**Kick-off: children's bunk bed with storage staircase**

Families with two children in one small bedroom ask our dealers for a low bunk bed whose stairs also hold toys and shoes. We plan 2,000 a year, sold flat-packed.

**Room and packing**
- Two single mattresses, 1,880 x 880 mm, up to 150 mm thick.
- Overall at most 2,650 long, 1,100 deep and 1,400 high, with one long side to a wall.
- At most 90 kg. No piece longer than 2,100 mm.
- Two adults build it at home with hand tools.

**Use**
- At least 750 mm clear above the lower bed base.
- Steps at least 350 wide and 250 deep, rising at most 290 each.
- Closed storage in the stairs, opened from the front, with nothing projecting into the steps.
- A night light on the steps, at most 24 V DC and 10 W, fed from a wall outlet.

**Safety**
- We measure it against EN 747: guards round the upper bunk reaching 160 above the mattress, gaps of 60 to 75 between rails, an entrance 300 to 500 wide.
- Sales wants the long front open to the room in the basic set. The same frame must take guards there later. Tell me what that does to the standard.

**Loads**
- 1,200 N on each deck, through the mattress.
- 1,000 N down on any step or stair rail.
- 500 N outward on an upper guard.

**Cost**
- Shop price about 500 euros, so at most 200 euros ex works.

We are a mid-sized furniture factory with moulders, lathes, presses, saws, routers, and spray and upholstery shops. Outside firms supply metalwork, castings, plastics, glass, textiles and electrical goods.

# The design

**Fitting two beds and a staircase into the room**

1. **The lower deck lies almost on the floor.** Its slat tops are at 42 mm, the upper ones at 925. A lower deck at chair height would need 400 + 750 clear + 39 of deck + 150 of mattress + 160 of guard = 1,499 mm, over the 1,400 limit.
2. **The stairs stand at the foot and climb across the bed, front to rear.** In front of the bed they would make it 990 + 350 = 1,340 deep. Climbing towards the bed, three 250 mm steps would make it 1,980 + 750 = 2,730 long. Both exceed the limits. The side rails end at the posts, because rails running on under the stairs would pass 2,100 mm.
3. **Three steps, each rising 260.** The last leaves 217 to climb over the end rail, whose top is at 997. Two steps of 290 would leave 417.

**A light frame that can be tightened again**

4. **Pine for the frame, MDF for the panels.** Rails, beams and nosings share one planed thickness of 21, and most panels one 15 mm sheet, which serves the price. Only the bunk's guards and their stiffeners are 27. The posts are 40 x 65.
5. **Slatted decks.** An 18 mm MDF deck weighs 1.9 x 0.902 x 0.018 x 750 = 23 kg against 9 kg for 16 pine slats. Two would bring the 86 kg bed to about 114.
6. **A flat beam joins the slats' middles.** One slat under 1,200 N would see 1,200 x 883 / 4 = 265 N·m, or 79 MPa at its screw hole, over three times what graded pine bears. Shared over five slats it is about 16 MPa. That sharing is an estimate to be tested. The beam is 65 x 21 and lies in steel brackets.
7. **Side rails 113 high, bolted.** With 1,200 N at mid-length, 570 N·m on 21 x 113²/6 gives 13 MPa, and under 15 with the holes. A dowel locates each end. Two M6 bolts, 64 apart, pull on half-moon nuts in the rail. Wood screws in end grain would be cheaper, but rocking loosens them.

**Guards with an entrance beside them**

8. **Two guards, 65 high, centred at 1,095 and 1,229.** Their tops stand 336 above the slats, so 186 above a 150 mattress. The gaps are 63.5 to 69.
9. **A stiffener behind the long guards.** Alone, a guard 27 thick and pushed at mid-length sees 500 x 1,900 / 4 = 238 N·m on 7,898 mm³, or 30 MPa. Graded pine bears about 24. A 370 mm upright ties both guards to the side rail. The guards are flush with the rails outside, so that it lies flat.
10. **A second stiffener at the entrance.** The foot guards stop short of the rear post, leaving 465 to climb through. An upright ties their free ends to the end rail. The push twists that rail, so its dowels sit 80 apart: 500 x 287.5 x 0.58 / 80 = 1,040 N on each at the nearer end. At 32 apart it would be 2,600.
11. **A guarded front.** Sales wants it open, but EN 747 asks for guards there. The front has the same two guards, stiffener and upper rail as the rear.

**Steps that are also cupboards**

12. **Each step is a pine nosing with an MDF tread glued into its rebate.** A plain 15 mm MDF step, loaded on its front 60 mm, would see 100 N·m on 2,250 mm³, or 44 MPa, about twice what MDF bears. A 21 mm nosing alone would see 23 MPa if it were 60 deep. It is 90 deep and sees 15, and the tread helps it. Dowels carry the step's ends and screws keep them shut.
13. **Doors, not drawers.** A drawer needs a box and runners; a door is one leaf and two hinges. The price decides. The doors lie flush under the nosings, and fingers reach over the top edge through a 21.5 mm gap. Self-closing hinges hold them against a cleat. The lowest leaf is 381 wide, not 385, so that it swings about 5 mm clear of the front post.
14. **A 12 V, 5 W LED strip under the handrail.** It lies in a seat behind a bead. The mains stays in the plug-in supply.

**Making 2,000 a year**

- Posts, rails, guards, slats and cleats: planed pine, cut, jig-drilled, lacquered. This asks for stock drill sizes, and for through holes in the posts that cross at different heights.
- Nosings: bevelled strip, rebated on the router, with a 6 mm lip under the tread.
- Handrails: mitred and grooved, 0.5 wider than the panel.
- Panels, treads, floors and doors: sawn or routed MDF, drilled, painted. Edge holes lie on the middle plane.
- Backs: plain rectangles of 3 mm MDF.
- Beam brackets: 8,000 a year justify a progressive die. It asks for one thickness and holes clear of the bends.
- Bought: beech dowels, furniture screws and bolts, half-moon nuts, wood screws, nails, hinges, three steel angles, cable clips, LED strip, switch and supply.

**Order of assembly**

1. In the factory, glue and screw the ledges to the side rails, glue the treads to the nosings and the handrails to the outer panel.
2. Lay the foot panel down. Fit its beam bracket and the door cleats.
3. Build the stairs on it from the lowest step, nailing each back before the next floor covers it. Add the low rail on the top tread.
4. Fit light, stair guard and doors to the outer panel, and screw it on.
5. Bolt up the rear frame and join it to the stairs. Add headboard, end rails and head guards.
6. Close with the front frame. Add foot guards, stiffeners and the steel angle.
7. Fit the lower beam and slats, then the upper brackets, beam and slats. The upper slats are 902 long and the guards 892 apart, so they slide in between the front rail and its lower guard.
8. Clip the leads, screw the wall angles to the rear posts and the wall, and plug in the light.

**Check against the brief**

- Mattresses: met, 1,900 x 904 clear for 1,880 x 880, and 892 between the guards.
- Overall size: met, 2,430 x 1,000 x 1,265 with the wall angles, where 2,650 x 1,100 x 1,400 is allowed.
- Mass: not yet shown, 86 kg as drawn against 90. Pine varies in density, so the first bed must be weighed before release.
- Longest piece: met, 1,905 of 2,100.
- Hand tools: met, with hex key, screwdriver and hammer, and a drill for the wall angles. The lower beam's side screws lie 13.5 above the floor and need a slim screwdriver.
- Clear height above the lower base: met, 842 at the upper brackets; 750 is asked.
- Steps: met, for a rise of at most 290, a depth of 250 and a width of 350. They rise 260 and are 275 deep where the next step overlaps; the top one has 264 in front of the stair guard. They are 400 wide between panels, and 362 between stiffener and handrail.
- Storage: met. The doors lie flush, without handles, and open 91 degrees or more.
- Light: met, 12 V and 5 W, under 24 V and 10 W. A switch at the foot of the stairs, where a climbing child first needs it: **missed**. The only one is at the top. A second one must go there, both of them changeover switches, and a covered way for its leads along the outer panel has to be worked out.
- Entrance: met, 465 within 300 to 500. Guard height: met, 186 above the mattress against 160. Rail gaps: met, 63.5 to 71 within 60 to 75.
- EN 747 as a whole: to be tested. The sizes that the brief takes from it are kept: the guards stand 336 - 150 = 186 above the mattress, front included, and the one entrance is 465 wide. Under the stair guard alone 136 mm would stay open; a second 65 mm rail on the top tread leaves 136 - 65 = 71. The posts have no spare holes to trap a finger. The standard's tests of strength and stability are still to be done.
- Open front in the basic set: **missed**. An open front and this standard exclude each other, so the front guards and their stiffener come with the set. Without them the bed should not be sold as a children's bunk. Sales has yet to answer. The frame is bored for guards, but adding them later means taking the front frame off and apart, as dowels hold their ends.
- Deck load: to be tested. The sharing over five slats relies on the beam, whose own bending has still to be worked out.
- Step and stair rail load: to be tested. At 60 deep the nosing's 23 MPa would leave little margin, so it is 90 deep: 23 x 60 / 90 = 15 MPa. The stair guard's angle puts 1,000 / 4 = 250 N on each screw, and its lever adds to that; how much must be calculated before the test.
- Guard push: to be tested first. If the guards gave no help, a stiffener would see 500 x 254 = 127 N·m at its upper screws. At 21 thick that would be about 31 MPa; at 27, less the screw holes, it is 127 N·m on 55 x 27² / 6 = 6,683 mm³, or 19 MPa. A push midway between post and stiffener could give 25 MPa in a long guard 21 thick, and gives 25 x (21 / 27)² = 15 MPa at 27.
- Price: not costed. A costing against 200 euros ex works is due before release. Common thicknesses, doors and stamped brackets serve it. The front guards and a further planed thickness, 27, add to it.

Other weak spots: 7 mm screws in the edges of 15 mm MDF may split it and need testing. The nailed backs don't come apart cleanly. Standing free, the bed could tip or creep away from the wall, so two steel angles tie the rear posts to it. Their plugs and wall screws depend on the wall, and the instructions must name them.

**Open points**

- The CAD model lacks the light's second switch and its leads. Both must be drawn before it is released.

design.py (build123d, millimetres) builds the pieces and their assembly, and ends with product, the parts list, where each made piece names the folder of its shop programs. Its other words: bodies: what moves as one, the first standing still; joins: how the copies of a body hold; joints: a tree, each at 0 in the pose drawn; holds_by: the pair that keeps a setting, or hand, or load; stops: copies that meet at the end of a range; cables: drawn only; order: each copy with the way it comes from, and how far; show: about six seconds of the product at work; carries: the load of its use; yearly: how many are made in a year; spec: the ratings, loads, sizes and flows of such a product. Part 1 of 2:

FILE: design.py
"""Low flat-pack bunk bed with a storage staircase. Head at -x, stairs at +x, room side at -y."""
from collections import defaultdict
from math import atan, cos, degrees, radians, tan

from build123d import *


# Frame. The front has the same guards as the rear, as EN 747 asks.
SPAN_X, SPAN_Y = 1900, 860
POST_T, POST_W, POST_H = 40, 65, 1265
BOARD, SHEET = 21, 15                   # planed pine, MDF
GUARD_T = 27                            # the bunk's guards and their stiffeners
EASE, SHEET_EASE = 2, 1.5               # radii of their eased edges
PLAY = 0.5                              # where sawn pieces lie side by side
SIDE_H, END_H, GUARD_H = 113, 111, 65
DECK_Z = (3, 886)                       # undersides of the side rails
GUARD_Z = (1095, 1229)                  # middles of the guards
BORE_PITCH = 32                         # from a dowel to its screw
END_DOWELS = (-40, 40)                  # far apart, against the twist that the foot guard puts on its end rail
FOOT_GUARD_L, STIFFENER_L, STIFFENER_SCREW_Z = 395, 370, (935, *GUARD_Z)
TIE_Z = (928, 975)                      # furniture screws that hold a stiffener upright
HEADBOARD_H, GROOVE_Z, GROOVE_DEPTH = 450, (100, 220, 340), 2.5
FOOT_PANEL_H = 880
HEAD_SCREW_Z, FOOT_SCREW_Z = (64, 384), (64, 834)
HEAD_DOWEL_Z, FOOT_DOWEL_Z = (128, 320), (96, 449, 802)
POCKET_D, POCKET_FROM_END = 25, 58
BOLT_D, NUT_W, NUT_T = 6, 12, 8         # M6 connector bolt and half-moon nut

# Decks, for a standard single mattress of 1880 x 880
SLATS, SLAT_L, SLAT_W, SLAT_T = 16, 902, 67, 18
LEDGE_L, LEDGE_SCREW_X = 475, (50, 240, 410, 525, 730, 930)  # screws from the middle of the rail
BEAM_L, BEAM_W = 1905, 65               # its ends clear the brackets' screw heads
BEAM_SCREW_X = 939
BRACKET_T, BRACKET_R, BRACKET_PLAY, BRACKET_CORNER = 1.9, 1.9, 0.8, 2    # 14 gauge
SEAT_L, CHEEK_H, CHEEK_SLOT = 30, 20, (22, 5)               # slot: from the wall, travel
TAB_W, TAB_H, TAB_HOLES = 56, 24, [(-16, 17), (16, 17)]
EAR_Y, EAR_Z = (40, 56), (4, 31)
EAR_HOLES = [(y, z) for y in (-48, 48) for z in (10, 25)]

# Staircase
STEPS, STAIR_W, STAIR_FRONT, GOING, RISE = 3, 400, -405, 275, 260
STEP_DEPTH, NOSING_W = 285, 90
NOSING_LIP, NOSING_BEVEL = 12, 12       # underneath: the lip that carries the tread, the bevel that thins the front
NOSING_SCREWS, TREAD_SCREWS, FLOOR_SCREWS = (45,), (189,), (62.5, 222.5)    # behind the step's front
NOSING_DOWELS, TREAD_DOWELS, FLOOR_DOWELS = (13, 29), (123, 253), (30.5, 254.5)
BACK_T, REBATE_H, NAIL_X = 3, 10, (-165, -55, 55, 165)
OUTER_W, OUTER_H, SLOPE, SLOPE_RUN = 850, 990, 45, 420
HANDRAIL_W, HANDRAIL_H = 30, 21
CHANNEL_W, CHANNEL_DEPTH = 15.5, 8
STAIR_GUARD_L, STAIR_GUARD_Z = 395, 949
LOW_GUARD_BORES = (-24, 5)              # dowel and screw, clear of those in the foot panel's rear edge
CORNER_LEG, CORNER_T = 40, 2                                # steel angle behind the stair guard
CORNER_HOLES = [(out, up) for out in (15, 33) for up in (-10, 10)]          # in each leg
WALL_ANGLE_Z = 1178                     # two more such angles tie the rear posts to the wall
DOOR_W, DOOR_H, DOOR_LIFT = 385, 200, 2
DOOR_GAP, LOW_DOOR_W = 12, 381          # gap at the free edge; the lowest door swings 5 clear of the post
CLEAT_W, CLEAT_L, CLEAT_SCREWS = 25, 170, (-50, 0, 50)

# Concealed hinge: 35 cup with screws at 48 x 6, plate on the 32 system, 37 behind the door
CUP_D, CUP_DEPTH, CUP_FROM_EDGE, CUP_SCREWS, CUP_SCREW_BACK = 35, 11.5, 22.5, (-24, 24), 6
HINGE_Z, HINGE_T, PLATE_SCREWS, PLATE_BACK = (-55, 55), 2, (-16, 16), 37
PIVOT_FROM_EDGE, PIVOT_SUNK, HINGE_SWING, CUP_PLAY = 11.5, 7.5, 95, 0.5

# Stair light: the strip lies in a seat under the handrail, the sealed switch in a pocket of the outer panel
STRIP_W, STRIP_T, STRIP_TOP_L, STRIP_SLOPE_L = 4, 1.6, 375, 575
STRIP_SEAT_W, STRIP_SEAT_DEPTH = 4.5, 2
SWITCH_Y, SWITCH_Z, SWITCH_POCKET, SWITCH_POCKET_DEPTH = 380, 900, 20, 12
SWITCH_FLANGE_T, SWITCH_SCREWS, SWITCH_FLAT, ROCK = 2, (-18, 18), 7, 16
LEAD_D, LEAD_BORE = 1.6, 5
CLIP_Z, CLIP_T, CLIP_REACH = (80, 340, 600, 860, STAIR_GUARD_Z), 2.4, 8.5
SUPPLY_SIZE, SUPPLY_AT = (70, 40, 28), (1200, 470, 0)

# Holes for the fixings
CLEAR_7, PILOT_7, PILOT_7_DEPTH = 7.5, 5, 42
CLEAR_4, PILOT_4, SINK_4 = 4.5, 2.6, 8
CLEAR_3, PILOT_3, SINK_3 = 3.5, 2, 6
PILOT_DEPTH, SHEET_PILOT_DEPTH, BOARD_PILOT_DEPTH = 15, 12, 18
RAIL_DOWEL, RAIL_DOWEL_L, IN_POST = 10, 40, 14
SHEET_DOWEL, SHEET_DOWEL_L, IN_FACE = 8, 30, 10
DOWEL_ROOM = 1

# Places that follow from the sizes
X, Y, Z, BOTH = Vector(1, 0, 0), Vector(0, 1, 0), Vector(0, 0, 1), (-1, 1)
POST_X, POST_Y = (SPAN_X + POST_T) / 2, (SPAN_Y + POST_W) / 2
SIDE_Z, END_Z = [z + SIDE_H / 2 for z in DECK_Z], DECK_Z[1] + END_H / 2
BOLT_Z = [z + s * BORE_PITCH for z in SIDE_Z for s in BOTH]
HALF = BORE_PITCH / 2
IN_RAIL, IN_EDGE = RAIL_DOWEL_L - IN_POST, SHEET_DOWEL_L - IN_FACE
POCKET_X, NOTCH_DEPTH = SPAN_X / 2 - POCKET_FROM_END, BOARD - (SIDE_H - POCKET_D) / 2 + BORE_PITCH
NUTS = [Vector(sx * POCKET_X, sy * POST_Y, z) for sy in (1, -1) for sx in BOTH for z in BOLT_Z]
SLAT_X = [(SPAN_X - SLAT_W - 4 * PLAY) * (i / (SLATS - 1) - 0.5) for i in range(SLATS)]
LEDGE_Y = POST_Y - BOARD
STIFFENER_Z = GUARD_Z[1] + GUARD_H / 2 - STIFFENER_L / 2
STIFFENER_Y = -SPAN_Y / 2 + FOOT_GUARD_L - GUARD_H / 2
GUARD_IN, STIFFENER_OUT = (GUARD_T - BOARD) / 2, (GUARD_T + BOARD) / 2     # from the rails' middle; guards and rails are flush outside
WALL_Y = POST_Y + STIFFENER_OUT + GUARD_T / 2
TIES = [(s * HALF, z) for s in BOTH for z in TIE_Z]
BRACKET_WALLS = [(POST_X - SHEET / 2, DECK_Z[0]), (POST_X - BOARD / 2, DECK_Z[1])]
CHEEK_Y = (BEAM_W + BRACKET_PLAY) / 2
INNER_X = POST_X + SHEET / 2            # the stair's two walls
OUTER_X, STAIR_X = INNER_X + STAIR_W, INNER_X + STAIR_W / 2
STEP_AT = [(STAIR_FRONT + i * GOING, i * RISE) for i in range(STEPS)]   # front and underside of each compartment
FLOOR_Z, TREAD_Z, DOOR_Z = PLAY + SHEET / 2, RISE - SHEET / 2, PLAY + SHEET + DOOR_LIFT + DOOR_H / 2
NOSING_Z = RISE - BOARD / 2
NOSING_SECTION = [(0, BOARD / 2), (0, BOARD / 2 - SHEET), (NOSING_BEVEL, -BOARD / 2),
                  (NOSING_W + NOSING_LIP, -BOARD / 2), (NOSING_W + NOSING_LIP, BOARD / 2)]
STEP_SCREWS, STEP_DOWELS = (
    [[(y + back, z + up) for up, row in zip((FLOOR_Z, NOSING_Z, TREAD_Z), rows) for back in row] for y, z in STEP_AT]
    for rows in ((FLOOR_SCREWS, NOSING_SCREWS, TREAD_SCREWS), (FLOOR_DOWELS, NOSING_DOWELS, TREAD_DOWELS)))
STAIR_GUARD_Y, LOW_GUARD_Z = (SPAN_Y - BOARD) / 2, STEPS * RISE + PLAY + GUARD_H / 2
LOW_GUARD_DOWEL, LOW_GUARD_SCREW = [(STAIR_GUARD_Y, LOW_GUARD_Z + up) for up in LOW_GUARD_BORES]
STAIR_SCREWS, STAIR_DOWELS = sum(STEP_SCREWS, [LOW_GUARD_SCREW]), sum(STEP_DOWELS, [LOW_GUARD_DOWEL])
CLEAT_HOLES = [(y + SHEET + BOARD / 2, z + DOOR_Z + up) for y, z in STEP_AT for up in CLEAT_SCREWS]
PLATE_HOLES = [[(y + SHEET + PLATE_BACK, z + DOOR_Z + h + up) for h in HINGE_Z for up in PLATE_SCREWS] for y, z in STEP_AT]
DOOR_EDGE = INNER_X + DOOR_GAP + DOOR_W
PIVOTS = [Vector(DOOR_EDGE - PIVOT_FROM_EDGE, y + SHEET - PIVOT_SUNK, z + DOOR_Z) for y, z in STEP_AT]
OUTER_FRONT = SPAN_Y / 2 - OUTER_W
KNEE_Y = OUTER_FRONT + SLOPE_RUN        # where the slope meets the top edge
TOP_RUN, SLOPE_L, MITRE = OUTER_W - SLOPE_RUN, SLOPE_RUN / cos(radians(SLOPE)), tan(radians(SLOPE / 2))
OUTER_OUTLINE = [(OUTER_FRONT, 0), (SPAN_Y / 2, 0), (SPAN_Y / 2, OUTER_H), (KNEE_Y, OUTER_H),
                 (OUTER_FRONT, OUTER_H - SLOPE_RUN * tan(radians(SLOPE)))]
KNEE = Vector(OUTER_X + SHEET / 2, KNEE_Y, OUTER_H)
CORNER = Vector(POST_X + POST_T / 2, SPAN_Y / 2, SIDE_Z[1])
WALL_ANGLES = [(Vector(s * CORNER.X, WALL_Y, WALL_ANGLE_Z), turn) for s, turn in zip(BOTH, (180, -90))]
SWITCH_AT = Vector(OUTER_X, SWITCH_Y, SWITCH_Z)
STRIP_KNEE = Vector(MITRE, -1) * (CHANNEL_DEPTH - STRIP_SEAT_DEPTH + STRIP_T / 2)
STAIR_GUARD_X = OUTER_X - STAIR_GUARD_L / 2
CLIPS = [Vector(KNEE.X, SPAN_Y / 2, z) for z in CLIP_Z]
STANDING = (Align.CENTER, Align.CENTER, Align.MIN)


def facing(normal, points):
    """Places on a face, z outward."""
    return [Location(Plane(point, z_dir=normal)) for point in points]


def drill(d, normal, points, depth=None, sink=None):
    """Holes into the face with this outward normal; through if there is no depth."""
    with Locations(*facing(normal, points)):
        if sink:
            CounterSinkHole(d / 2, sink / 2, counter_sink_angle=90)
        else:
            Hole(d / 2, depth)


def planed(x, y, z, align=Align.CENTER):
    """A pine board with its four long edges eased."""
    Box(x, y, z, align=align)
    fillet(edges().group_by(SortBy.LENGTH)[-1], EASE)


def ease_faces(axis):
    """Rounds an MDF panel's edges where hands, heads and shins meet them."""
    fillet(faces().filter_by(axis).edges(), SHEET_EASE)


def bore_rail_end(end, screw_z, dowel_z):
    """A screw's pilot and the dowel holes in the end of a rail"""
    drill(PILOT_7, end.normalized(), [end + Z * screw_z], PILOT_7_DEPTH)
    drill(RAIL_DOWEL, end.normalized(), [end + Z * z for z in dowel_z], IN_RAIL)


def bore_sheet_edge(normal, dowels, screws):
    """Dowel holes and pilots in the edge of a panel, or in an end that meets one"""
    drill(SHEET_DOWEL, normal, dowels, IN_EDGE)
    drill(PILOT_7, normal, screws, PILOT_7_DEPTH)


def post(sx, sy):
    """The post of the corner (sx, sy). The entrance is beside the rear foot post, so no end guard meets that one."""
    screws, dowels = (HEAD_SCREW_Z, HEAD_DOWEL_Z) if sx < 0 else (FOOT_SCREW_Z, FOOT_DOWEL_Z)
    side, end = X * -sx * POST_T / 2, Y * -sy * POST_W / 2
    with BuildPart() as part:
        planed(POST_T, POST_W, POST_H, STANDING)
        for face, up in ((side, HALF),) if sx > 0 and sy > 0 else ((side, HALF), (end, -HALF)):
            drill(CLEAR_7, face.normalized(), [Z * (z + up) for z in GUARD_Z])
            drill(RAIL_DOWEL, face.normalized(), [face + Z * (z - up) for z in GUARD_Z], IN_POST + DOWEL_ROOM)
        drill(CLEAR_7, X, [Z * z for z in BOLT_Z])
        drill(RAIL_DOWEL, X * -sx, [side + Z * z for z in SIDE_Z], IN_POST + DOWEL_ROOM)
        drill(CLEAR_7, Y, [Z * z for z in (*screws, END_Z - HALF)])
        drill(RAIL_DOWEL, Y * -sy, [end + Z * (END_Z + up) for up in END_DOWELS], IN_POST + DOWEL_ROOM)
        drill(SHEET_DOWEL, Y * -sy, [end + Z * z for z in dowels], IN_FACE + DOWEL_ROOM)
        if sx > 0 and sy > 0:           # for the corner bracket
            drill(PILOT_4, X, [(POST_T / 2, out - POST_W / 2, CORNER.Z + up) for out, up in CORNER_HOLES], BOARD_PILOT_DEPTH)
        if sy > 0:                      # for the wall angle
            drill(PILOT_4, X * sx, [(sx * POST_T / 2, WALL_Y - POST_Y - out, WALL_ANGLE_Z + up) for out, up in CORNER_HOLES], BOARD_PILOT_DEPTH)
    return part.part


def make_front_head_post():
    return post(-1, -1)


def make_rear_head_post():
    return post(-1, 1)


def make_front_foot_post():
    return post(1, -1)


def make_rear_foot_post():
    return post(1, 1)


def make_side_rail():
    """Its -y face is the inner one."""
    with BuildPart() as rail:
        planed(SPAN_X, BOARD, SIDE_H)
        for s in BOTH:
            end, bolts = X * s * SPAN_X / 2, [Z * up * BORE_PITCH for up in BOTH]
            drill(RAIL_DOWEL, X * s, [end], IN_RAIL)
            drill(CLEAR_7, X * s, [end + b for b in bolts], POCKET_FROM_END)
            drill(POCKET_D, -Y, [end + b - (s * POCKET_FROM_END, BOARD / 2, 0) for b in bolts], (BOARD + NUT_W) / 2)
            drill(PILOT_4, -Y, [(s * x, -BOARD / 2, (BOARD - SIDE_H) / 2) for x in LEDGE_SCREW_X], PILOT_DEPTH)
    return rail.part


def make_guarded_side_rail():
    """The upper rails also carry the long guards' stiffeners"""
    with BuildPart() as rail:
        add(make_side_rail())
        drill(PILOT_4, Y, [(0, BOARD / 2, STIFFENER_SCREW_Z[0] - SIDE_Z[1])], PILOT_DEPTH)
        drill(CLEAR_7, Y, [(x, 0, z - SIDE_Z[1]) for x, z in TIES])
    return rail.part


def ledge(start):
    """A strip that begins so far from the middle of its rail; countersunk on both sides, it fits either half."""
    middle = start + LEDGE_L / 2
    with BuildPart() as strip:
        planed(LEDGE_L - 2 * PLAY, BOARD, BOARD)
        for s in BOTH:
            drill(CLEAR_4, Y * s, [(x - middle, s * BOARD / 2, 0) for x in LEDGE_SCREW_X if 0 < x - start < LEDGE_L], sink=SINK_4)
        drill(PILOT_4, Z, [X * (x - middle) for x in SLAT_X if 0 < x - start < LEDGE_L])
    return strip.part


def make_middle_ledge():
    return ledge(0)


def make_end_ledge():
    """The notch leaves the lower nut's pocket open"""
    with BuildPart() as strip:
        add(ledge(LEDGE_L))
        with Locations((POCKET_X - 1.5 * LEDGE_L, 0, (BOARD - NOTCH_DEPTH) / 2)):
            Box(POCKET_D, BOARD, NOTCH_DEPTH, mode=Mode.SUBTRACT)
    return strip.part


def make_long_guard():
    with BuildPart() as guard:
        with Locations((0, -GUARD_IN, 0)):
            planed(SPAN_X, GUARD_T, GUARD_H)
        for s in BOTH:
            bore_rail_end(X * s * SPAN_X / 2, HALF, [-HALF])
        drill(PILOT_4, Y, [Y * BOARD / 2], PILOT_DEPTH)
    return guard.part


def make_head_guard():
    with BuildPart() as guard:
        with Locations((-GUARD_IN, 0, 0)):
            planed(GUARD_T, SPAN_Y, GUARD_H)
        for s in BOTH:
            bore_rail_end(Y * s * SPAN_Y / 2, -HALF, [HALF])
    return guard.part


def make_foot_guard():
    with BuildPart() as guard:
        with Locations((-GUARD_IN, 0, 0)):
            planed(GUARD_T, FOOT_GUARD_L, GUARD_H)
        bore_rail_end(Y * -FOOT_GUARD_L / 2, -HALF, [HALF])
        drill(PILOT_4, X, [(BOARD / 2, (FOOT_GUARD_L - GUARD_H) / 2, 0)], PILOT_DEPTH)
    return guard.part


def make_end_rail():
    """Its -x face is the inner one. The bracket's two middle pilots go through."""
    with BuildPart() as rail:
        planed(BOARD, SPAN_Y, END_H)
        for s in BOTH:
            bore_rail_end(Y * s * SPAN_Y / 2, -HALF, END_DOWELS)
        drill(PILOT_4, -X, [(0, y, z - END_H / 2) for y, z in TAB_HOLES])
        drill(PILOT_4, -X, [(-BOARD / 2, y, z - END_H / 2) for y, z in EAR_HOLES], BOARD_PILOT_DEPTH)
    return rail.part


def make_guarded_end_rail():
    """The foot rail also carries the stiffener at the entrance"""
    with BuildPart() as rail:
        add(make_end_rail())
        drill(PILOT_4, X, [(BOARD / 2, STIFFENER_Y, STIFFENER_SCREW_Z[0] - END_Z)], PILOT_DEPTH)
        drill(CLEAR_7, -X, [(0, STIFFENER_Y + y, z - END_Z) for y, z in TIES])
    return rail.part


def make_stiffener():
    """It backs the long guards and edges the entrance; four furniture screws come into it from the bed's side."""
    with BuildPart() as upright:
        planed(GUARD_H, GUARD_T, STIFFENER_L)
        drill(CLEAR_4, Y, [(0, GUARD_T / 2, z - STIFFENER_Z) for z in STIFFENER_SCREW_Z], sink=SINK_4)
        drill(PILOT_7, -Y, [(x, -GUARD_T / 2, z - STIFFENER_Z) for x, z in TIES], BOARD_PILOT_DEPTH)
    return upright.part


def bore_end_panel(dowel_z, screw_z, inward):
    """The holes of a panel between two posts, with the lower bracket's pilots on the bed's side"""
    for s in BOTH:
        bore_sheet_edge(Y * s, *([(0, s * SPAN_Y / 2, z) for z in row] for row in (dowel_z, screw_z)))
    drill(PILOT_4, inward, [inward * SHEET / 2 + (0, y, DECK_Z[0] + z) for y, z in TAB_HOLES + EAR_HOLES], SHEET_PILOT_DEPTH)


def make_headboard():
    with BuildPart() as board:
        Box(SHEET, SPAN_Y, HEADBOARD_H, align=STANDING)
        ease_faces(Axis.X)
        bore_end_panel(HEAD_DOWEL_Z, HEAD_SCREW_Z, X)
        with BuildSketch(Plane.XZ):     # vee grooves
            with Locations(*[(SHEET / 2, z) for z in GROOVE_Z]):
                RegularPolygon(GROOVE_DEPTH, 4)
        extrude(amount=SPAN_Y / 2, both=True, mode=Mode.SUBTRACT)
    return board.part


def make_foot_panel():
    with BuildPart() as panel:
        Box(SHEET, SPAN_Y, FOOT_PANEL_H, align=STANDING)
        bore_end_panel(FOOT_DOWEL_Z, FOOT_SCREW_Z, -X)
        drill(CLEAR_7, X, [(0, y, z) for y, z in STAIR_SCREWS])
        drill(SHEET_DOWEL, X, [(SHEET / 2, y, z) for y, z in STAIR_DOWELS], IN_FACE + DOWEL_ROOM)
        drill(PILOT_4, X, [(SHEET / 2, y, z) for y, z in CLEAT_HOLES], SHEET_PILOT_DEPTH)
    return panel.part


def make_slat():
    with BuildPart() as slat:
        planed(SLAT_W, SLAT_L, SLAT_T)
        drill(CLEAR_4, Z, [(0, y, SLAT_T / 2) for y in (-LEDGE_Y, 0, LEDGE_Y)], sink=SINK_4)
    return slat.part


def make_centre_beam():
    with BuildPart() as beam:
        planed(BEAM_L, BEAM_W, BOARD)
        drill(PILOT_4, Z, [(x, 0, BOARD / 2) for x in SLAT_X], PILOT_DEPTH)
        for s in BOTH:
            drill(PILOT_4, Y * s, [(e * BEAM_SCREW_X, s * BEAM_W / 2, 0) for e in BOTH], BOARD_PILOT_DEPTH)
    return beam.part

def make_beam_bracket():
    """A seat with two cheeks, a tab and two ears. The wall is x = 0, the beam lies on z = 0"""
    t, r = BRACKET_T, BRACKET_R
    with BuildPart() as bracket:
        with BuildSketch(Plane.YZ.offset(t + r)):       # seat and cheeks
            with BuildLine():
                FilletPolyline((-CHEEK_Y, CHEEK_H), (-CHEEK_Y, 0), (CHEEK_Y, 0), (CHEEK_Y, CHEEK_H), radius=r)
                offset(amount=t, side=Side.RIGHT)
            make_face()
        extrude(amount=SEAT_L - t - r, dir=X)
        with BuildSketch(Plane.XZ):                     # tab
            with BuildLine():
                FilletPolyline((t, TAB_H), (t, 0), (SEAT_L, 0), radius=r)
                offset(amount=t, side=Side.RIGHT)
            make_face()
        extrude(amount=TAB_W / 2, both=True)
        with BuildSketch(Plane.XY.offset(EAR_Z[0])):    # the bend from cheek to ear
            with BuildLine():
                FilletPolyline((t, EAR_Y[1]), (t, CHEEK_Y + t), (SEAT_L, CHEEK_Y + t), radius=r)
                offset(amount=t, side=Side.RIGHT)
            make_face()
        extrude(amount=CHEEK_H - EAR_Z[0], dir=Z)
        with Locations((0, EAR_Y[0], EAR_Z[0])):
            Box(t, EAR_Y[1] - EAR_Y[0], EAR_Z[1] - EAR_Z[0], align=Align.MIN)
        mirror(about=Plane.XZ)
        corners = bracket.edges().filter_by(lambda e: abs(e.length - t) < 0.01 and (e.center().X < t or e.center().Z > BOARD / 2))
        fillet(corners, BRACKET_CORNER)
        drill(CLEAR_4, X, [(t, y, z) for y, z in TAB_HOLES + EAR_HOLES], t)
        with BuildSketch(Plane.XZ):                     # the slots let one beam fit both decks
            with Locations((CHEEK_SLOT[0], BOARD / 2)):
                SlotCenterToCenter(CHEEK_SLOT[1], CLEAR_4)
        extrude(amount=EAR_Y[0], both=True, mode=Mode.SUBTRACT)
    return bracket.part


def make_outer_panel():
    inner = -SHEET / 2
    with BuildPart() as panel:
        with BuildSketch(Plane.YZ):
            Polygon(*OUTER_OUTLINE, align=None)
        extrude(amount=SHEET / 2, both=True)
        ease_faces(Axis.X)
        drill(CLEAR_7, X, [(0, y, z) for y, z in STAIR_SCREWS + [(STAIR_GUARD_Y, STAIR_GUARD_Z + HALF)]])
        drill(SHEET_DOWEL, -X, [(inner, y, z) for y, z in STAIR_DOWELS + [(STAIR_GUARD_Y, STAIR_GUARD_Z - HALF)]], IN_FACE + DOWEL_ROOM)
        drill(PILOT_3, -X, [(inner, y, z) for door in PLATE_HOLES for y, z in door], SHEET_PILOT_DEPTH)
        drill(SWITCH_POCKET, -X, [(inner, SWITCH_Y, SWITCH_Z)], SWITCH_POCKET_DEPTH)
        drill(PILOT_3, -X, [(inner, SWITCH_Y, SWITCH_Z + up) for up in SWITCH_SCREWS], SHEET_PILOT_DEPTH)
        drill(LEAD_BORE, Y, [(0, SPAN_Y / 2, SWITCH_Z)], SPAN_Y / 2 - SWITCH_Y)
        drill(PILOT_3, Y, [(0, SPAN_Y / 2, z) for z in CLIP_Z], PILOT_DEPTH)
    return panel.part

def handrail(start, start_lean, end, end_lean):
    """A channel along y whose floor is z = 0; each end leans so much in y for a unit of height."""
    low, high = -CHANNEL_DEPTH, HANDRAIL_H - CHANNEL_DEPTH
    with BuildPart() as rail:
        with BuildSketch(Plane.YZ):
            Polygon((start + low * start_lean, low), (end + low * end_lean, low),
                    (end + high * end_lean, high), (start + high * start_lean, high), align=None)
        extrude(amount=HANDRAIL_W / 2, both=True)
        with BuildSketch(Plane.XZ):
            with Locations((0, (low + high) / 2)):
                RectangleRounded(HANDRAIL_W, HANDRAIL_H, EASE)
            Rectangle(CHANNEL_W, CHANNEL_DEPTH, align=(Align.CENTER, Align.MAX), mode=Mode.SUBTRACT)
            with Locations((-CHANNEL_W / 2 - STRIP_SEAT_W, low)):       # the strip's seat, behind a bead
                Rectangle(STRIP_SEAT_W, STRIP_SEAT_DEPTH, align=Align.MIN, mode=Mode.SUBTRACT)
        extrude(amount=OUTER_W, both=True, mode=Mode.INTERSECT)
    return rail.part


def make_top_handrail():
    return handrail(0, -MITRE, TOP_RUN, 0)


def make_sloping_handrail():
    return handrail(-SLOPE_L, tan(radians(SLOPE)), 0, MITRE)


def make_stair_guard():
    with BuildPart() as guard:
        planed(STAIR_GUARD_L, BOARD, GUARD_H)
        bore_sheet_edge(X, [(STAIR_GUARD_L / 2, 0, -HALF)], [(STAIR_GUARD_L / 2, 0, HALF)])
        corner = CORNER - (STAIR_GUARD_X, STAIR_GUARD_Y, STAIR_GUARD_Z)
        drill(PILOT_4, Y, [corner + (out, 0, up) for out, up in CORNER_HOLES], BOARD_PILOT_DEPTH)
    return guard.part


def make_low_stair_guard():
    """It stands on the top tread, held at both ends like a step."""
    with BuildPart() as guard:
        planed(STAIR_W, BOARD, GUARD_H)
        for s in BOTH:
            bore_sheet_edge(X * s, *([(s * STAIR_W / 2, 0, up)] for up in LOW_GUARD_BORES))
    return guard.part


def bore_step_board(dowels, screws):
    """Both ends of a stair board; y = 0 is the front of its step."""
    for s in BOTH:
        bore_sheet_edge(X * s, *([(s * STAIR_W / 2, y, 0) for y in row] for row in (dowels, screws)))


def step_board(front, dowels, screws, rebate=0):
    """An MDF tread or floor. The top compartment's back lies in rebates, above (1) or below (-1)"""
    with BuildPart() as board:
        with Locations((0, (front + STEP_DEPTH) / 2, 0)):
            Box(STAIR_W, STEP_DEPTH - front, SHEET)
        bore_step_board(dowels, screws)
        if rebate:
            with Locations((0, STEP_DEPTH - BACK_T / 2, rebate * (SHEET - REBATE_H) / 2)):
                Box(STAIR_W, BACK_T, REBATE_H, mode=Mode.SUBTRACT)
    return board.part


def make_nosing():
    """The tread is glued into its rebate, so that the two bear a foot together."""
    with BuildPart() as nosing:
        with BuildSketch(Plane.YZ):
            Polygon(*NOSING_SECTION, align=None)
        extrude(amount=STAIR_W / 2, both=True)
        fillet(edges().filter_by(Axis.X).group_by(Axis.Y)[0].sort_by(Axis.Z)[-1], SHEET_EASE)
        with Locations((0, NOSING_W + NOSING_LIP / 2, (BOARD - SHEET) / 2)):
            Box(STAIR_W, NOSING_LIP, SHEET, mode=Mode.SUBTRACT)
        bore_step_board(NOSING_DOWELS, NOSING_SCREWS)
    return nosing.part


def make_tread():
    return step_board(NOSING_W, TREAD_DOWELS, TREAD_SCREWS)


def make_top_tread():
    return step_board(NOSING_W, TREAD_DOWELS, TREAD_SCREWS, rebate=-1)


def make_floor():
    return step_board(0, FLOOR_DOWELS, FLOOR_SCREWS)


def make_top_floor():
    return step_board(0, FLOOR_DOWELS, FLOOR_SCREWS, rebate=1)


def make_back():
    """Nailed over the rear edges of its floor and tread"""
    with BuildPart() as back:
        Box(STAIR_W - 2 * PLAY, BACK_T, RISE - 4 * PLAY)
    return back.part


def make_top_back():
    with BuildPart() as back:
        Box(STAIR_W - 2 * PLAY, BACK_T, RISE - 4 * PLAY - 2 * (SHEET - REBATE_H))
    return back.part


def door_leaf(width):
    """Its hinge edge is x = 0."""
    cups = [Vector(-CUP_FROM_EDGE, SHEET / 2, z) for z in HINGE_Z]
    with BuildPart() as leaf:
        Box(width, SHEET, DOOR_H, align=(Align.MAX, Align.CENTER, Align.CENTER))
        ease_faces(Axis.Y)
        drill(CUP_D, Y, cups, CUP_DEPTH + CUP_PLAY)
        drill(PILOT_3, Y, [cup + (-CUP_SCREW_BACK, 0, up) for cup in cups for up in CUP_SCREWS], SHEET_PILOT_DEPTH)
    return leaf.part


def make_door():
    return door_leaf(DOOR_W)


def make_low_door():
    return door_leaf(LOW_DOOR_W)


def make_door_cleat():
    """The door shuts against it"""
    with BuildPart() as cleat:
        planed(CLEAT_W, BOARD, CLEAT_L)
        drill(CLEAR_4, X, [(CLEAT_W / 2, 0, z) for z in CLEAT_SCREWS], sink=SINK_4)
    return cleat.part



def make_dowel(d, length):
    """A push fit on its flutes; drawn plain at its nominal size"""
    with BuildPart() as dowel:
        with BuildSketch():
            Circle(d / 2)
        extrude(amount=-length)
        chamfer(dowel.edges().filter_by(GeomType.CIRCLE), 1)
    return dowel.part


def make_socket_screw(d, length):
    """Furniture screw or bolt with a flat head of 15 and a 4 mm hex socket."""
    with BuildPart() as screw:
        with BuildSketch(Plane.XZ):
            Polygon((0, -length), (d / 2 - 1, -length), (d / 2, 1 - length), (d / 2, 0), (7.5, 0), (7.5, 1.5), (6.5, 2.5), (0, 2.5), align=None)
        revolve(axis=Axis.Z)
        with BuildSketch(Plane.XY.offset(2.5)):
            RegularPolygon(2, 6, major_radius=False)
        extrude(amount=-3, mode=Mode.SUBTRACT)
    return screw.part


def make_wood_screw(d, length):
    with BuildPart() as screw:
        with BuildSketch(Plane.XZ):
            Polygon((0, -length), (d / 2, 1.2 * d - length), (d / 2, -d / 2), (d, 0), (0, 0), align=None)
        revolve(axis=Axis.Z)
    return screw.part


def make_pan_screw(d, length):
    with BuildPart() as screw:
        with BuildSketch(Plane.XZ):
            Polygon((0, -length), (d / 2, 1.2 * d - length), (d / 2, 0), (d, 0), (d, 0.7 * d), (0, 0.7 * d), align=None)
        revolve(axis=Axis.Z)
        fillet(screw.edges().sort_by(Axis.Z)[-1], d / 2)
    return screw.part


def make_nail():
    with BuildPart() as nail:
        with BuildSketch(Plane.XZ):
            Polygon((0, -23), (0.75, -21), (0.75, 0), (1.75, 0), (1.75, 0.6), (0, 0.6), align=None)
        revolve(axis=Axis.Z)
    return nail.part


def make_half_moon_nut():
    """About the middle of its pocket; the bolt comes from +x."""
    with BuildPart() as nut:
        with BuildSketch(Plane.XZ):
            Circle(POCKET_D / 2)
            with Locations((-NUT_T, 0)):
                Circle(POCKET_D / 2, mode=Mode.SUBTRACT)
            Rectangle(POCKET_D, 20, align=(Align.MIN, Align.CENTER), mode=Mode.INTERSECT)
        extrude(amount=NUT_W / 2, both=True)
        drill(BOLT_D, X, [(0, 0, 0)], POCKET_D)
    return nut.part


def make_corner_bracket():
    with BuildPart() as bracket:
        with BuildSketch():
            with BuildLine():
                FilletPolyline((CORNER_LEG, CORNER_T), (CORNER_T, CORNER_T), (CORNER_T, CORNER_LEG), radius=CORNER_T)
                offset(amount=CORNER_T, side=Side.LEFT)
            make_face()
        extrude(amount=CORNER_LEG / 2, both=True)
        drill(CLEAR_4, X, [(0, out, up) for out, up in CORNER_HOLES])
        drill(CLEAR_4, Y, [(out, 0, up) for out, up in CORNER_HOLES])
    return bracket.part


def make_hinge_cup():
    """About the pivot. The rim of its well meets the arm when the door is open."""
    cup_x = PIVOT_FROM_EDGE - CUP_FROM_EDGE
    door = Plane((cup_x, PIVOT_SUNK, 0), x_dir=X, z_dir=Y)
    with BuildPart() as cup:
        with BuildSketch(door):
            Circle((CUP_D - CUP_PLAY) / 2)
        extrude(amount=-CUP_DEPTH)
        with BuildSketch(door):
            RectangleRounded(CUP_D, 62, 8)
        extrude(amount=HINGE_T)
        with BuildSketch(door.offset(HINGE_T)):
            Rectangle(28.7, 14.2)
        extrude(amount=1 - CUP_DEPTH - HINGE_T, mode=Mode.SUBTRACT)
        Cylinder(1.25, 15)
        drill(CLEAR_3, Y, [(cup_x - CUP_SCREW_BACK, PIVOT_SUNK + HINGE_T, z) for z in CUP_SCREWS], sink=SINK_3)
    return cup.part


def make_hinge_arm():
    """Cranked arm and mounting plate, about the pivot; the links are drawn as one pin"""
    wall, plate_y = OUTER_X - PIVOTS[0].X, PIVOT_SUNK + PLATE_BACK
    with BuildPart() as arm:
        with BuildSketch():
            Polygon((0, 2.5), (-11, 2.5), (-11, 13), (-6, 17), (6, 17), (wall, 26), (wall, 72), (5, 72), (1, 28),
                    (-9, 25), (-17, 16), (-17, -2.5), (0, -2.5), align=None)
            Circle(2.5)
            Circle(1.3, mode=Mode.SUBTRACT)
        extrude(amount=7, both=True)
        with BuildSketch(Plane.YZ.offset(wall)):
            with Locations((plate_y, 0)):
                RectangleRounded(18, 46, 5)
        extrude(amount=-HINGE_T)
        drill(CLEAR_3, -X, [(wall - HINGE_T, plate_y, z) for z in PLATE_SCREWS], sink=SINK_3)
    return arm.part


def make_led_strip():
    """About the knee of the outer panel, in the handrails' seats."""
    with BuildPart() as strip:
        with BuildSketch(Plane.YZ):
            with BuildLine():
                Polyline(STRIP_KNEE + X * STRIP_TOP_L, STRIP_KNEE, STRIP_KNEE - X.rotate(Axis.Z, SLOPE) * STRIP_SLOPE_L)
                offset(amount=STRIP_T / 2, kind=Kind.INTERSECTION)
            make_face()
        extrude(amount=STRIP_W, dir=-X)
    return strip.part


def make_switch_body():
    """The panel's face is z = 0. Its back is sealed; the two leads come out of the flat on its side."""
    with BuildPart() as body:
        with BuildSketch():
            SlotOverall(46, 24)
        extrude(amount=SWITCH_FLANGE_T)
        with BuildSketch():
            Circle((SWITCH_POCKET - PLAY) / 2)
            split(bisect_by=Plane.XZ.offset(-SWITCH_FLAT))
        extrude(amount=1 - SWITCH_POCKET_DEPTH)
        drill(16, Z, [Z * SWITCH_FLANGE_T], SWITCH_FLANGE_T)
        drill(CLEAR_3, Z, [(x, 0, SWITCH_FLANGE_T) for x in SWITCH_SCREWS], sink=SINK_3)
    return body.part


def make_switch_rocker():
    """It tips about y from one flank of its underside to the other."""
    with BuildPart() as rocker:
        with BuildSketch(Plane.XZ):
            Polygon((-7, 0), (0, 0), (7, 7 * tan(radians(ROCK))), (7, 6), (0, 3.5), (-7, 3.5), align=None)
        extrude(amount=7, both=True)
        Cylinder(7, 14, mode=Mode.INTERSECT)
    return rocker.part


def make_cable_clip():
    """About its screw; the loop grips two leads that run along y."""
    with BuildPart() as clip:
        with BuildSketch(Plane.XZ):
            Polygon((-5, 0), (CLIP_REACH, 0), (CLIP_REACH, CLIP_T), (-5, CLIP_T), align=None)
            with Locations((CLIP_REACH, LEAD_D + CLIP_T / 2)):
                Circle(LEAD_D + CLIP_T / 2)
                Circle(LEAD_D, mode=Mode.SUBTRACT)
        extrude(amount=5, both=True)
        drill(CLEAR_3, Z, [Z * CLIP_T], sink=SINK_3)
    return clip.part


def make_power_supply():
    with BuildPart() as supply:
        Box(*SUPPLY_SIZE, align=STANDING)
        fillet(supply.edges().filter_by(Axis.Z), 5)
        with BuildSketch(Plane.YZ.offset(-SUPPLY_SIZE[0] / 2)):
            with Locations((-9.5, SUPPLY_SIZE[2] / 2), (9.5, SUPPLY_SIZE[2] / 2)):
                Circle(2)
        extrude(amount=-19)
    return supply.part


# The fixings: where each one sits, and the stage of assembly that drives it
FIXINGS, DRIVE = defaultdict(list), defaultdict(list)


def fix(stage, kind, normal, points, proud=0):
    first = len(FIXINGS[kind]) + 1
    FIXINGS[kind] += facing(normal, [Vector(point) + normal * proud for point in points])
    names = [f"{kind}-{n}" for n in range(first, len(FIXINGS[kind]) + 1)]
    DRIVE[stage].append({"put": names, "from": normal, "travel": 110})


GUARD_ENDS = [(-POST_X, z) for z in GUARD_Z]
RAIL_ENDS = [(s * POST_X, END_Z) for s in BOTH]
END_DOWELS_AT = [(x, z + HALF) for x, z in GUARD_ENDS] + [(x, z + up) for x, z in RAIL_ENDS for up in END_DOWELS]

fix("cleats", "Screw 4x35", X, [(INNER_X + CLEAT_W, y, z) for y, z in CLEAT_HOLES])
fix("inner dowels", "Dowel 8x30", X, [(INNER_X, y, z) for y, z in STAIR_DOWELS], IN_EDGE)
fix("outer dowels", "Dowel 8x30", X, [(OUTER_X, y, z) for y, z in STAIR_DOWELS], IN_FACE)
fix("guard dowel", "Dowel 8x30", -X, [(OUTER_X, STAIR_GUARD_Y, STAIR_GUARD_Z - HALF)], IN_EDGE)
fix("stair guard", "Screw 7x50", X, [(OUTER_X + SHEET, STAIR_GUARD_Y, STAIR_GUARD_Z + HALF)])
fix("low guard", "Screw 7x50", -X, [(INNER_X - SHEET, *LOW_GUARD_SCREW)])
fix("outer panel", "Screw 7x50", X, [(OUTER_X + SHEET, y, z) for y, z in STAIR_SCREWS])
for i, (y, z) in enumerate(STEP_AT):
    cup_x = DOOR_EDGE - CUP_FROM_EDGE - CUP_SCREW_BACK
    fix(f"step {i}", "Screw 7x50", -X, [(INNER_X - SHEET, *hole) for hole in STEP_SCREWS[i]])
    fix(f"cups {i}", "Screw 3x14", Y, [(cup_x, y + SHEET, z + DOOR_Z + h + up) for h in HINGE_Z for up in CUP_SCREWS], HINGE_T)
    fix("hinge plates", "Screw 3x14", -X, [(OUTER_X, *hole) for hole in PLATE_HOLES[i]], HINGE_T)
    proud, inset = (BACK_T, 0) if i < STEPS - 1 else (0, (SHEET - REBATE_H) / 2)
    fix(f"back {i}", "Nail", Y, [(STAIR_X + x, y + STEP_DEPTH, z + up) for x in NAIL_X for up in (FLOOR_Z + inset, TREAD_Z - inset)], proud)
for sy, frame in ((1, "rear"), (-1, "front")):
    y = sy * POST_Y
    for sx in BOTH:
        face = sx * SPAN_X / 2
        dowel_z = (*SIDE_Z, *(z - HALF for z in GUARD_Z))
        end, proud = ("head", IN_RAIL) if sx < 0 else ("foot", IN_POST)
        fix(f"{frame} {end} dowels", "Dowel 10x40", X, [(face, y, z) for z in dowel_z], proud)
        fix(f"{frame} frame", "Bolt M6x100", X * sx, [(face, y, z) for z in BOLT_Z], POST_T)
        fix(f"{frame} frame", "Screw 7x80", X * sx, [(face, y, z + HALF) for z in GUARD_Z], POST_T)
    for i, deck in enumerate(DECK_Z):
        fix(f"{frame} ledges {i}", "Screw 4x35", Y * -sy,
            [(s * x, sy * LEDGE_Y, deck + BOARD / 2) for x in LEDGE_SCREW_X for s in BOTH], BOARD / 2)
    y = sy * SPAN_Y / 2
    fix("foot panel", "Dowel 8x30", Y * sy, [(POST_X, y, z) for z in FOOT_DOWEL_Z], IN_FACE)
    fix(f"{frame} end dowels", "Dowel 8x30", -Y, [(-POST_X, y, z) for z in HEAD_DOWEL_Z], IN_EDGE if sy > 0 else IN_FACE)
    fix(f"{frame} end dowels", "Dowel 10x40", -Y, [(x, y, z) for x, z in END_DOWELS_AT], IN_RAIL if sy > 0 else IN_POST)
    fix(f"{frame} foot panel", "Screw 7x100", Y * sy, [(POST_X, y, z) for z in FOOT_SCREW_Z], POST_W)
    fix(f"{frame} ends", "Screw 7x100", Y * sy,
        [(-POST_X, y, z) for z in HEAD_SCREW_Z] + [(x, y, z - HALF) for x, z in GUARD_ENDS + RAIL_ENDS], POST_W)
fix("foot guard dowels", "Dowel 10x40", Y, [(POST_X, -SPAN_Y / 2, z + HALF) for z in GUARD_Z], IN_RAIL)
fix("foot guards", "Screw 7x100", -Y, [(POST_X, -SPAN_Y / 2, z - HALF) for z in GUARD_Z], POST_W)

fix("stiffeners", "Screw 4x40", X, [(POST_X + STIFFENER_OUT, STIFFENER_Y, z) for z in STIFFENER_SCREW_Z], GUARD_T / 2)
fix("stiffeners", "Screw 7x38", -X, [(POST_X, STIFFENER_Y + y, z) for y, z in TIES], BOARD / 2)
for s in BOTH:
    fix("stiffeners", "Screw 4x40", Y * s, [(0, s * (POST_Y + STIFFENER_OUT), z) for z in STIFFENER_SCREW_Z], GUARD_T / 2)
    fix("stiffeners", "Screw 7x38", Y * -s, [(x, s * POST_Y, z) for x, z in TIES], BOARD / 2)
    fix("wall angles", "Pan screw 4x20", X * s, [(s * CORNER.X, WALL_Y - out, WALL_ANGLE_Z + up) for out, up in CORNER_HOLES], CORNER_T)
fix("clips", "Screw 3x14", Y, CLIPS, CLIP_T)
fix("switch", "Screw 3x14", -X, [SWITCH_AT + Z * up for up in SWITCH_SCREWS], SWITCH_FLANGE_T)
fix("corner", "Pan screw 4x20", X, [CORNER + (0, out, up) for out, up in CORNER_HOLES], CORNER_T)
fix("corner", "Pan screw 4x20", Y, [CORNER + (out, 0, up) for out, up in CORNER_HOLES], CORNER_T)
for i, ((wall, deck), screw) in enumerate(zip(BRACKET_WALLS, ("Pan screw 4x14", "Pan screw 4x20"))):    # in MDF, in pine
    for s, end in zip(BOTH, ("head", "foot")):
        fix(f"{end} bracket {i}", screw, X * -s, [(s * wall, y, deck + z) for y, z in TAB_HOLES + EAR_HOLES], BRACKET_T)
        fix(f"beam {i}", "Pan screw 4x20", Y * s, [(e * BEAM_SCREW_X, s * CHEEK_Y, deck + BOARD / 2) for e in BOTH], BRACKET_T)
    fix(f"slats {i}", "Screw 4x30", Z, [(x, y, deck + BOARD) for x in SLAT_X for y in (-LEDGE_Y, 0, LEDGE_Y)], SLAT_T)


# Names, assembly steps and leads for the product's description

def copies(name, first, last):
    return [f"{name}-{n}" for n in range(first, last + 1)]


def put(names, way, travel=60):
    return {"put": names, "from": way, "travel": travel}


def made(names, material, finish):
    return {name: {"folder": name.lower().replace(" ", "_"), "material": material, "finish": finish} for name in names}


def steel_screw(name, d, length, pitch):
    """Threaded over its last 50 at most."""
    thread = {"male": True, "d": d, "pitch": pitch, "from": [0, 0, min(0, 50 - length)], "to": [0, 0, -length]}
    return {"bought": name, "material": "cold-heading steel C10C", "finish": "zinc steel", "threads": [thread]}


def long_frame(name, n):
    """The rear (n = 0) or front (n = 1) frame; its ledges are glued and screwed on at the factory."""
    inward, steps = Y * (2 * n - 1), []
    for i in (0, 1):
        k = 2 * n + i
        ledges = [put([f"Middle ledge-{2 * k + a}", f"End ledge-{2 * k + b}"], inward) for a, b in ((1, 2), (2, 1))]
        steps.append({"group": f"{name} rail {i}", "steps": [{"put": [SIDE_RAILS[k]]}, *ledges, *DRIVE[f"{name} ledges {i}"]]})
    nuts = put([f"Half-moon nut-{k}" for k, at in enumerate(NUTS, 1) if at.dot(inward) < 0], inward)
    rails = [f"@{name} rail 0", f"@{name} rail 1", *copies("Long guard", 2 * n + 1, 2 * n + 2)]
    return [*steps, {"group": f"{name} frame", "steps": [
        {"put": [f"{name.title()} head post-1"]}, *DRIVE[f"{name} head dowels"], *[put([rail], X) for rail in rails],
        *DRIVE[f"{name} foot dowels"], put([f"{name.title()} foot post-1"], X), nuts, *DRIVE[f"{name} frame"]]},
        put([f"@{name} frame"], -inward), *DRIVE[f"{name} foot panel"]]


def swing(pivot):
    """A door opens to its hinges' stop, or until it meets the outer panel."""
    reach = min(DOOR_W - PIVOT_FROM_EDGE, pivot.Y - OUTER_FRONT) - SHEET_EASE
    return min(HINGE_SWING, round(90 + degrees(atan((OUTER_X - pivot.X - SHEET + PIVOT_SUNK) / reach)), 2))

def compartment(i):
    """The stair is built lying on the foot panel, lowest step first, so that each back is nailed before the next floor covers it."""
    return [{"group": f"step {i + 1}", "steps": [{"put": [f"Nosing-{i + 1}"]}, put([TREADS[i]], Z)]},
            put([FLOORS[i]], X), put([f"@step {i + 1}"], X), *DRIVE[f"step {i}"], put([BACKS[i]], Y), *DRIVE[f"back {i}"]]


def door_unit(i):
    """A door with its hinges, hung on the outer panel while that is still loose."""
    hinge = [[f"Hinge cup-{n}", f"Hinge arm-{n}"] for n in (2 * i + 1, 2 * i + 2)]
    return [{"group": f"door {i + 1}", "steps": [{"put": [LEAVES[i]]}, *[put(pair, Y) for pair in hinge], *DRIVE[f"cups {i}"]]},
            put([f"@door {i + 1}"], -X)]


def lead(finish, *points):
    return {"d": LEAD_D, "finish": finish, "through": [["frame", point, way] for point, way in points]}


HINGE = {"bought": "concealed hinge, 35 mm cup, full crank, self-closing, 95 degrees", "material": "steel DC01", "finish": "nickel"}
SWITCH = {"bought": "flush latching rocker switch for a 20 mm hole, sealed, with two leads, 12 V 3 A", "material": "PA6", "finish": "black plastic"}
DOORS = {n: swing(pivot) for n, pivot in enumerate(PIVOTS, 1)}
SIDE_RAILS = ["Side rail-1", "Guarded side rail-1", "Side rail-2", "Guarded side rail-2"]
TREADS, FLOORS = ["Tread-1", "Tread-2", "Top tread-1"], ["Floor-1", "Floor-2", "Top floor-1"]
BACKS, LEAVES = ["Back-1", "Back-2", "Top back-1"], ["Low door-1", "Door-1", "Door-2"]
MID_SLAT = SLATS * 3 // 2               # this one and the next lie beside the upper deck's middle
OUTLET = Vector(SUPPLY_AT) + (SUPPLY_SIZE[0] / 2, 0, SUPPLY_SIZE[2] / 2)
TERMINALS, BORE_MOUTH = ([Vector(KNEE.X, y, SWITCH_Z + s * LEAD_D / 2) for s in BOTH] for y in (SWITCH_Y + SWITCH_FLAT, SPAN_Y / 2))
STRIP_END, SEAT_MOUTH = (KNEE + (-(CHANNEL_W + STRIP_W) / 2, y, STRIP_KNEE.Y) for y in (STRIP_KNEE.X + STRIP_TOP_L, TOP_RUN))
ASIDE = X * LEAD_D / 2                  # the red lead runs on this side of the blue one
IN_CLIPS = [at + (-CLIP_REACH, LEAD_D + CLIP_T / 2, 0) for at in CLIPS]

if __name__ == "__main__":
    turned = Rot(0, 0, 180)
    sides, ends = (Pos(), turned), (turned, Pos())      # rear then front; head then foot
    side_rail, guarded_side_rail, clip = make_side_rail(), make_guarded_side_rail(), make_cable_clip()
    long_guard, head_guard, foot_guard = make_long_guard(), make_head_guard(), make_foot_guard()
    middle_ledge, end_ledge, slat, beam = make_middle_ledge(), make_end_ledge(), make_slat(), make_centre_beam()
    nosing, tread, floor, back = make_nosing(), make_tread(), make_floor(), make_back()
    door, cleat, cup, arm = make_door(), make_door_cleat(), make_hinge_cup(), make_hinge_arm()
    bracket, nut = make_beam_bracket(), make_half_moon_nut()
    stiffener, corner = make_stiffener(), make_corner_bracket()
    ledges = [side * Pos(0, LEDGE_Y, z + BOARD / 2) * half for side in sides for z in DECK_Z for half in (Pos(), turned)]
    steps = [Pos(STAIR_X, y, z) for y, z in STEP_AT]
    doors = [Pos(DOOR_EDGE, y + SHEET / 2, z + DOOR_Z) for y, z in STEP_AT]
    hinges = [Pos(pivot + Z * z) for pivot in PIVOTS for z in HINGE_Z]
    switch = Location(Plane(SWITCH_AT, x_dir=Z, z_dir=-X))

    def fixings(kind, shape):
        return [place * shape for place in FIXINGS[kind]]

    assembly = Compound(children=[
        Pos(-POST_X, -POST_Y, 0) * make_front_head_post(),  # Front head post-1
        Pos(-POST_X, POST_Y, 0) * make_rear_head_post(),  # Rear head post-1
        Pos(POST_X, -POST_Y, 0) * make_front_foot_post(),  # Front foot post-1
        Pos(POST_X, POST_Y, 0) * make_rear_foot_post(),  # Rear foot post-1
        *[side * Pos(0, POST_Y, SIDE_Z[0]) * side_rail for side in sides],  # Side rail
        *[side * Pos(0, POST_Y, SIDE_Z[1]) * guarded_side_rail for side in sides],  # Guarded side rail
        *[at * Pos(0.5 * LEDGE_L, 0, 0) * middle_ledge for at in ledges],  # Middle ledge
        *[at * Pos(1.5 * LEDGE_L, 0, 0) * end_ledge for at in ledges],  # End ledge
        *[side * Pos(0, POST_Y, z) * long_guard for side in sides for z in GUARD_Z],  # Long guard
        *[Pos(-POST_X, 0, z) * turned * head_guard for z in GUARD_Z],  # Head guard
        *[Pos(POST_X, (FOOT_GUARD_L - SPAN_Y) / 2, z) * foot_guard for z in GUARD_Z],  # Foot guard
        Pos(-POST_X, 0, END_Z) * turned * make_end_rail(),  # End rail-1
        Pos(POST_X, 0, END_Z) * make_guarded_end_rail(),  # Guarded end rail-1
        Pos(POST_X + STIFFENER_OUT, STIFFENER_Y, STIFFENER_Z) * Rot(0, 0, -90) * stiffener,  # Stiffener-1
        *[side * Pos(0, POST_Y + STIFFENER_OUT, STIFFENER_Z) * stiffener for side in sides],  # Stiffener
        Pos(-POST_X, 0, 0) * make_headboard(),  # Headboard-1
        Pos(POST_X, 0, 0) * make_foot_panel(),  # Foot panel-1
        *[end * Pos(-wall, 0, z) * bracket for wall, z in BRACKET_WALLS for end in ends],  # Beam bracket
        *[Pos(0, 0, z + BOARD / 2) * beam for z in DECK_Z],  # Centre beam
        *[Pos(x, 0, z + BOARD + SLAT_T / 2) * slat for z in DECK_Z for x in SLAT_X],  # Slat
        Pos(KNEE.X, 0, 0) * make_outer_panel(),  # Outer panel-1
        Pos(KNEE) * make_top_handrail(),  # Top handrail-1
        Pos(KNEE) * Rot(SLOPE, 0, 0) * make_sloping_handrail(),  # Sloping handrail-1
        Pos(STAIR_GUARD_X, STAIR_GUARD_Y, STAIR_GUARD_Z) * make_stair_guard(),  # Stair guard-1
        Pos(STAIR_X, STAIR_GUARD_Y, LOW_GUARD_Z) * make_low_stair_guard(),  # Low stair guard-1
        *[step * Pos(0, 0, NOSING_Z) * nosing for step in steps],  # Nosing
        *[step * Pos(0, 0, TREAD_Z) * tread for step in steps[:-1]],  # Tread
        steps[-1] * Pos(0, 0, TREAD_Z) * make_top_tread(),  # Top tread-1
        *[step * Pos(0, 0, FLOOR_Z) * floor for step in steps[:-1]],  # Floor
        steps[-1] * Pos(0, 0, FLOOR_Z) * make_top_floor(),  # Top floor-1
        *[step * Pos(0, STEP_DEPTH + BACK_T / 2, RISE / 2) * back for step in steps[:-1]],  # Back
        steps[-1] * Pos(0, STEP_DEPTH - BACK_T / 2, RISE / 2) * make_top_back(),  # Top back-1
        doors[0] * make_low_door(),  # Low door-1
        *[at * door for at in doors[1:]],  # Door
        *[Pos(INNER_X + CLEAT_W / 2, y + SHEET + BOARD / 2, z + DOOR_Z) * cleat for y, z in STEP_AT],  # Door cleat
        *[at * cup for at in hinges],  # Hinge cup
        *[at * arm for at in hinges],  # Hinge arm
        Pos(CORNER) * corner,  # Corner bracket-1
        *[Pos(at) * Rot(0, 0, turn) * corner for at, turn in WALL_ANGLES],  # Corner bracket
        *[Pos(at) * ends[at.X > 0] * nut for at in NUTS],  # Half-moon nut
        *fixings("Dowel 10x40", make_dowel(RAIL_DOWEL, RAIL_DOWEL_L)),  # Dowel 10x40
        *fixings("Dowel 8x30", make_dowel(SHEET_DOWEL, SHEET_DOWEL_L)),  # Dowel 8x30
        *fixings("Bolt M6x100", make_socket_screw(BOLT_D, 100)),  # Bolt M6x100
        *fixings("Screw 7x100", make_socket_screw(7, 100)),  # Screw 7x100
        *fixings("Screw 7x80", make_socket_screw(7, 80)),  # Screw 7x80
        *fixings("Screw 7x50", make_socket_screw(7, 50)),  # Screw 7x50
        *fixings("Screw 7x38", make_socket_screw(7, 38)),  # Screw 7x38
        *fixings("Pan screw 4x20", make_pan_screw(4, 20)),  # Pan screw 4x20
        *fixings("Pan screw 4x14", make_pan_screw(4, 14)),  # Pan screw 4x14
        *fixings("Screw 4x40", make_wood_screw(4, 40)),  # Screw 4x40
        *fixings("Screw 4x35", make_wood_screw(4, 35)),  # Screw 4x35
        *fixings("Screw 4x30", make_wood_screw(4, 30)),  # Screw 4x30
        *fixings("Screw 3x14", make_wood_screw(3, 14)),  # Screw 3x14
        *fixings("Nail", make_nail()),  # Nail
        Pos(KNEE - X * CHANNEL_W / 2) * make_led_strip(),  # LED strip-1
        switch * make_switch_body(),  # Switch body-1
        switch * make_switch_rocker(),  # Switch rocker-1
        *[Location(Plane(at, x_dir=-X, z_dir=Y)) * clip for at in CLIPS],  # Cable clip
        Pos(SUPPLY_AT) * make_power_supply(),  # Power supply-1
    ])

product = {
    "name": "Bunk bed with storage staircase",
    "yearly": 2000,
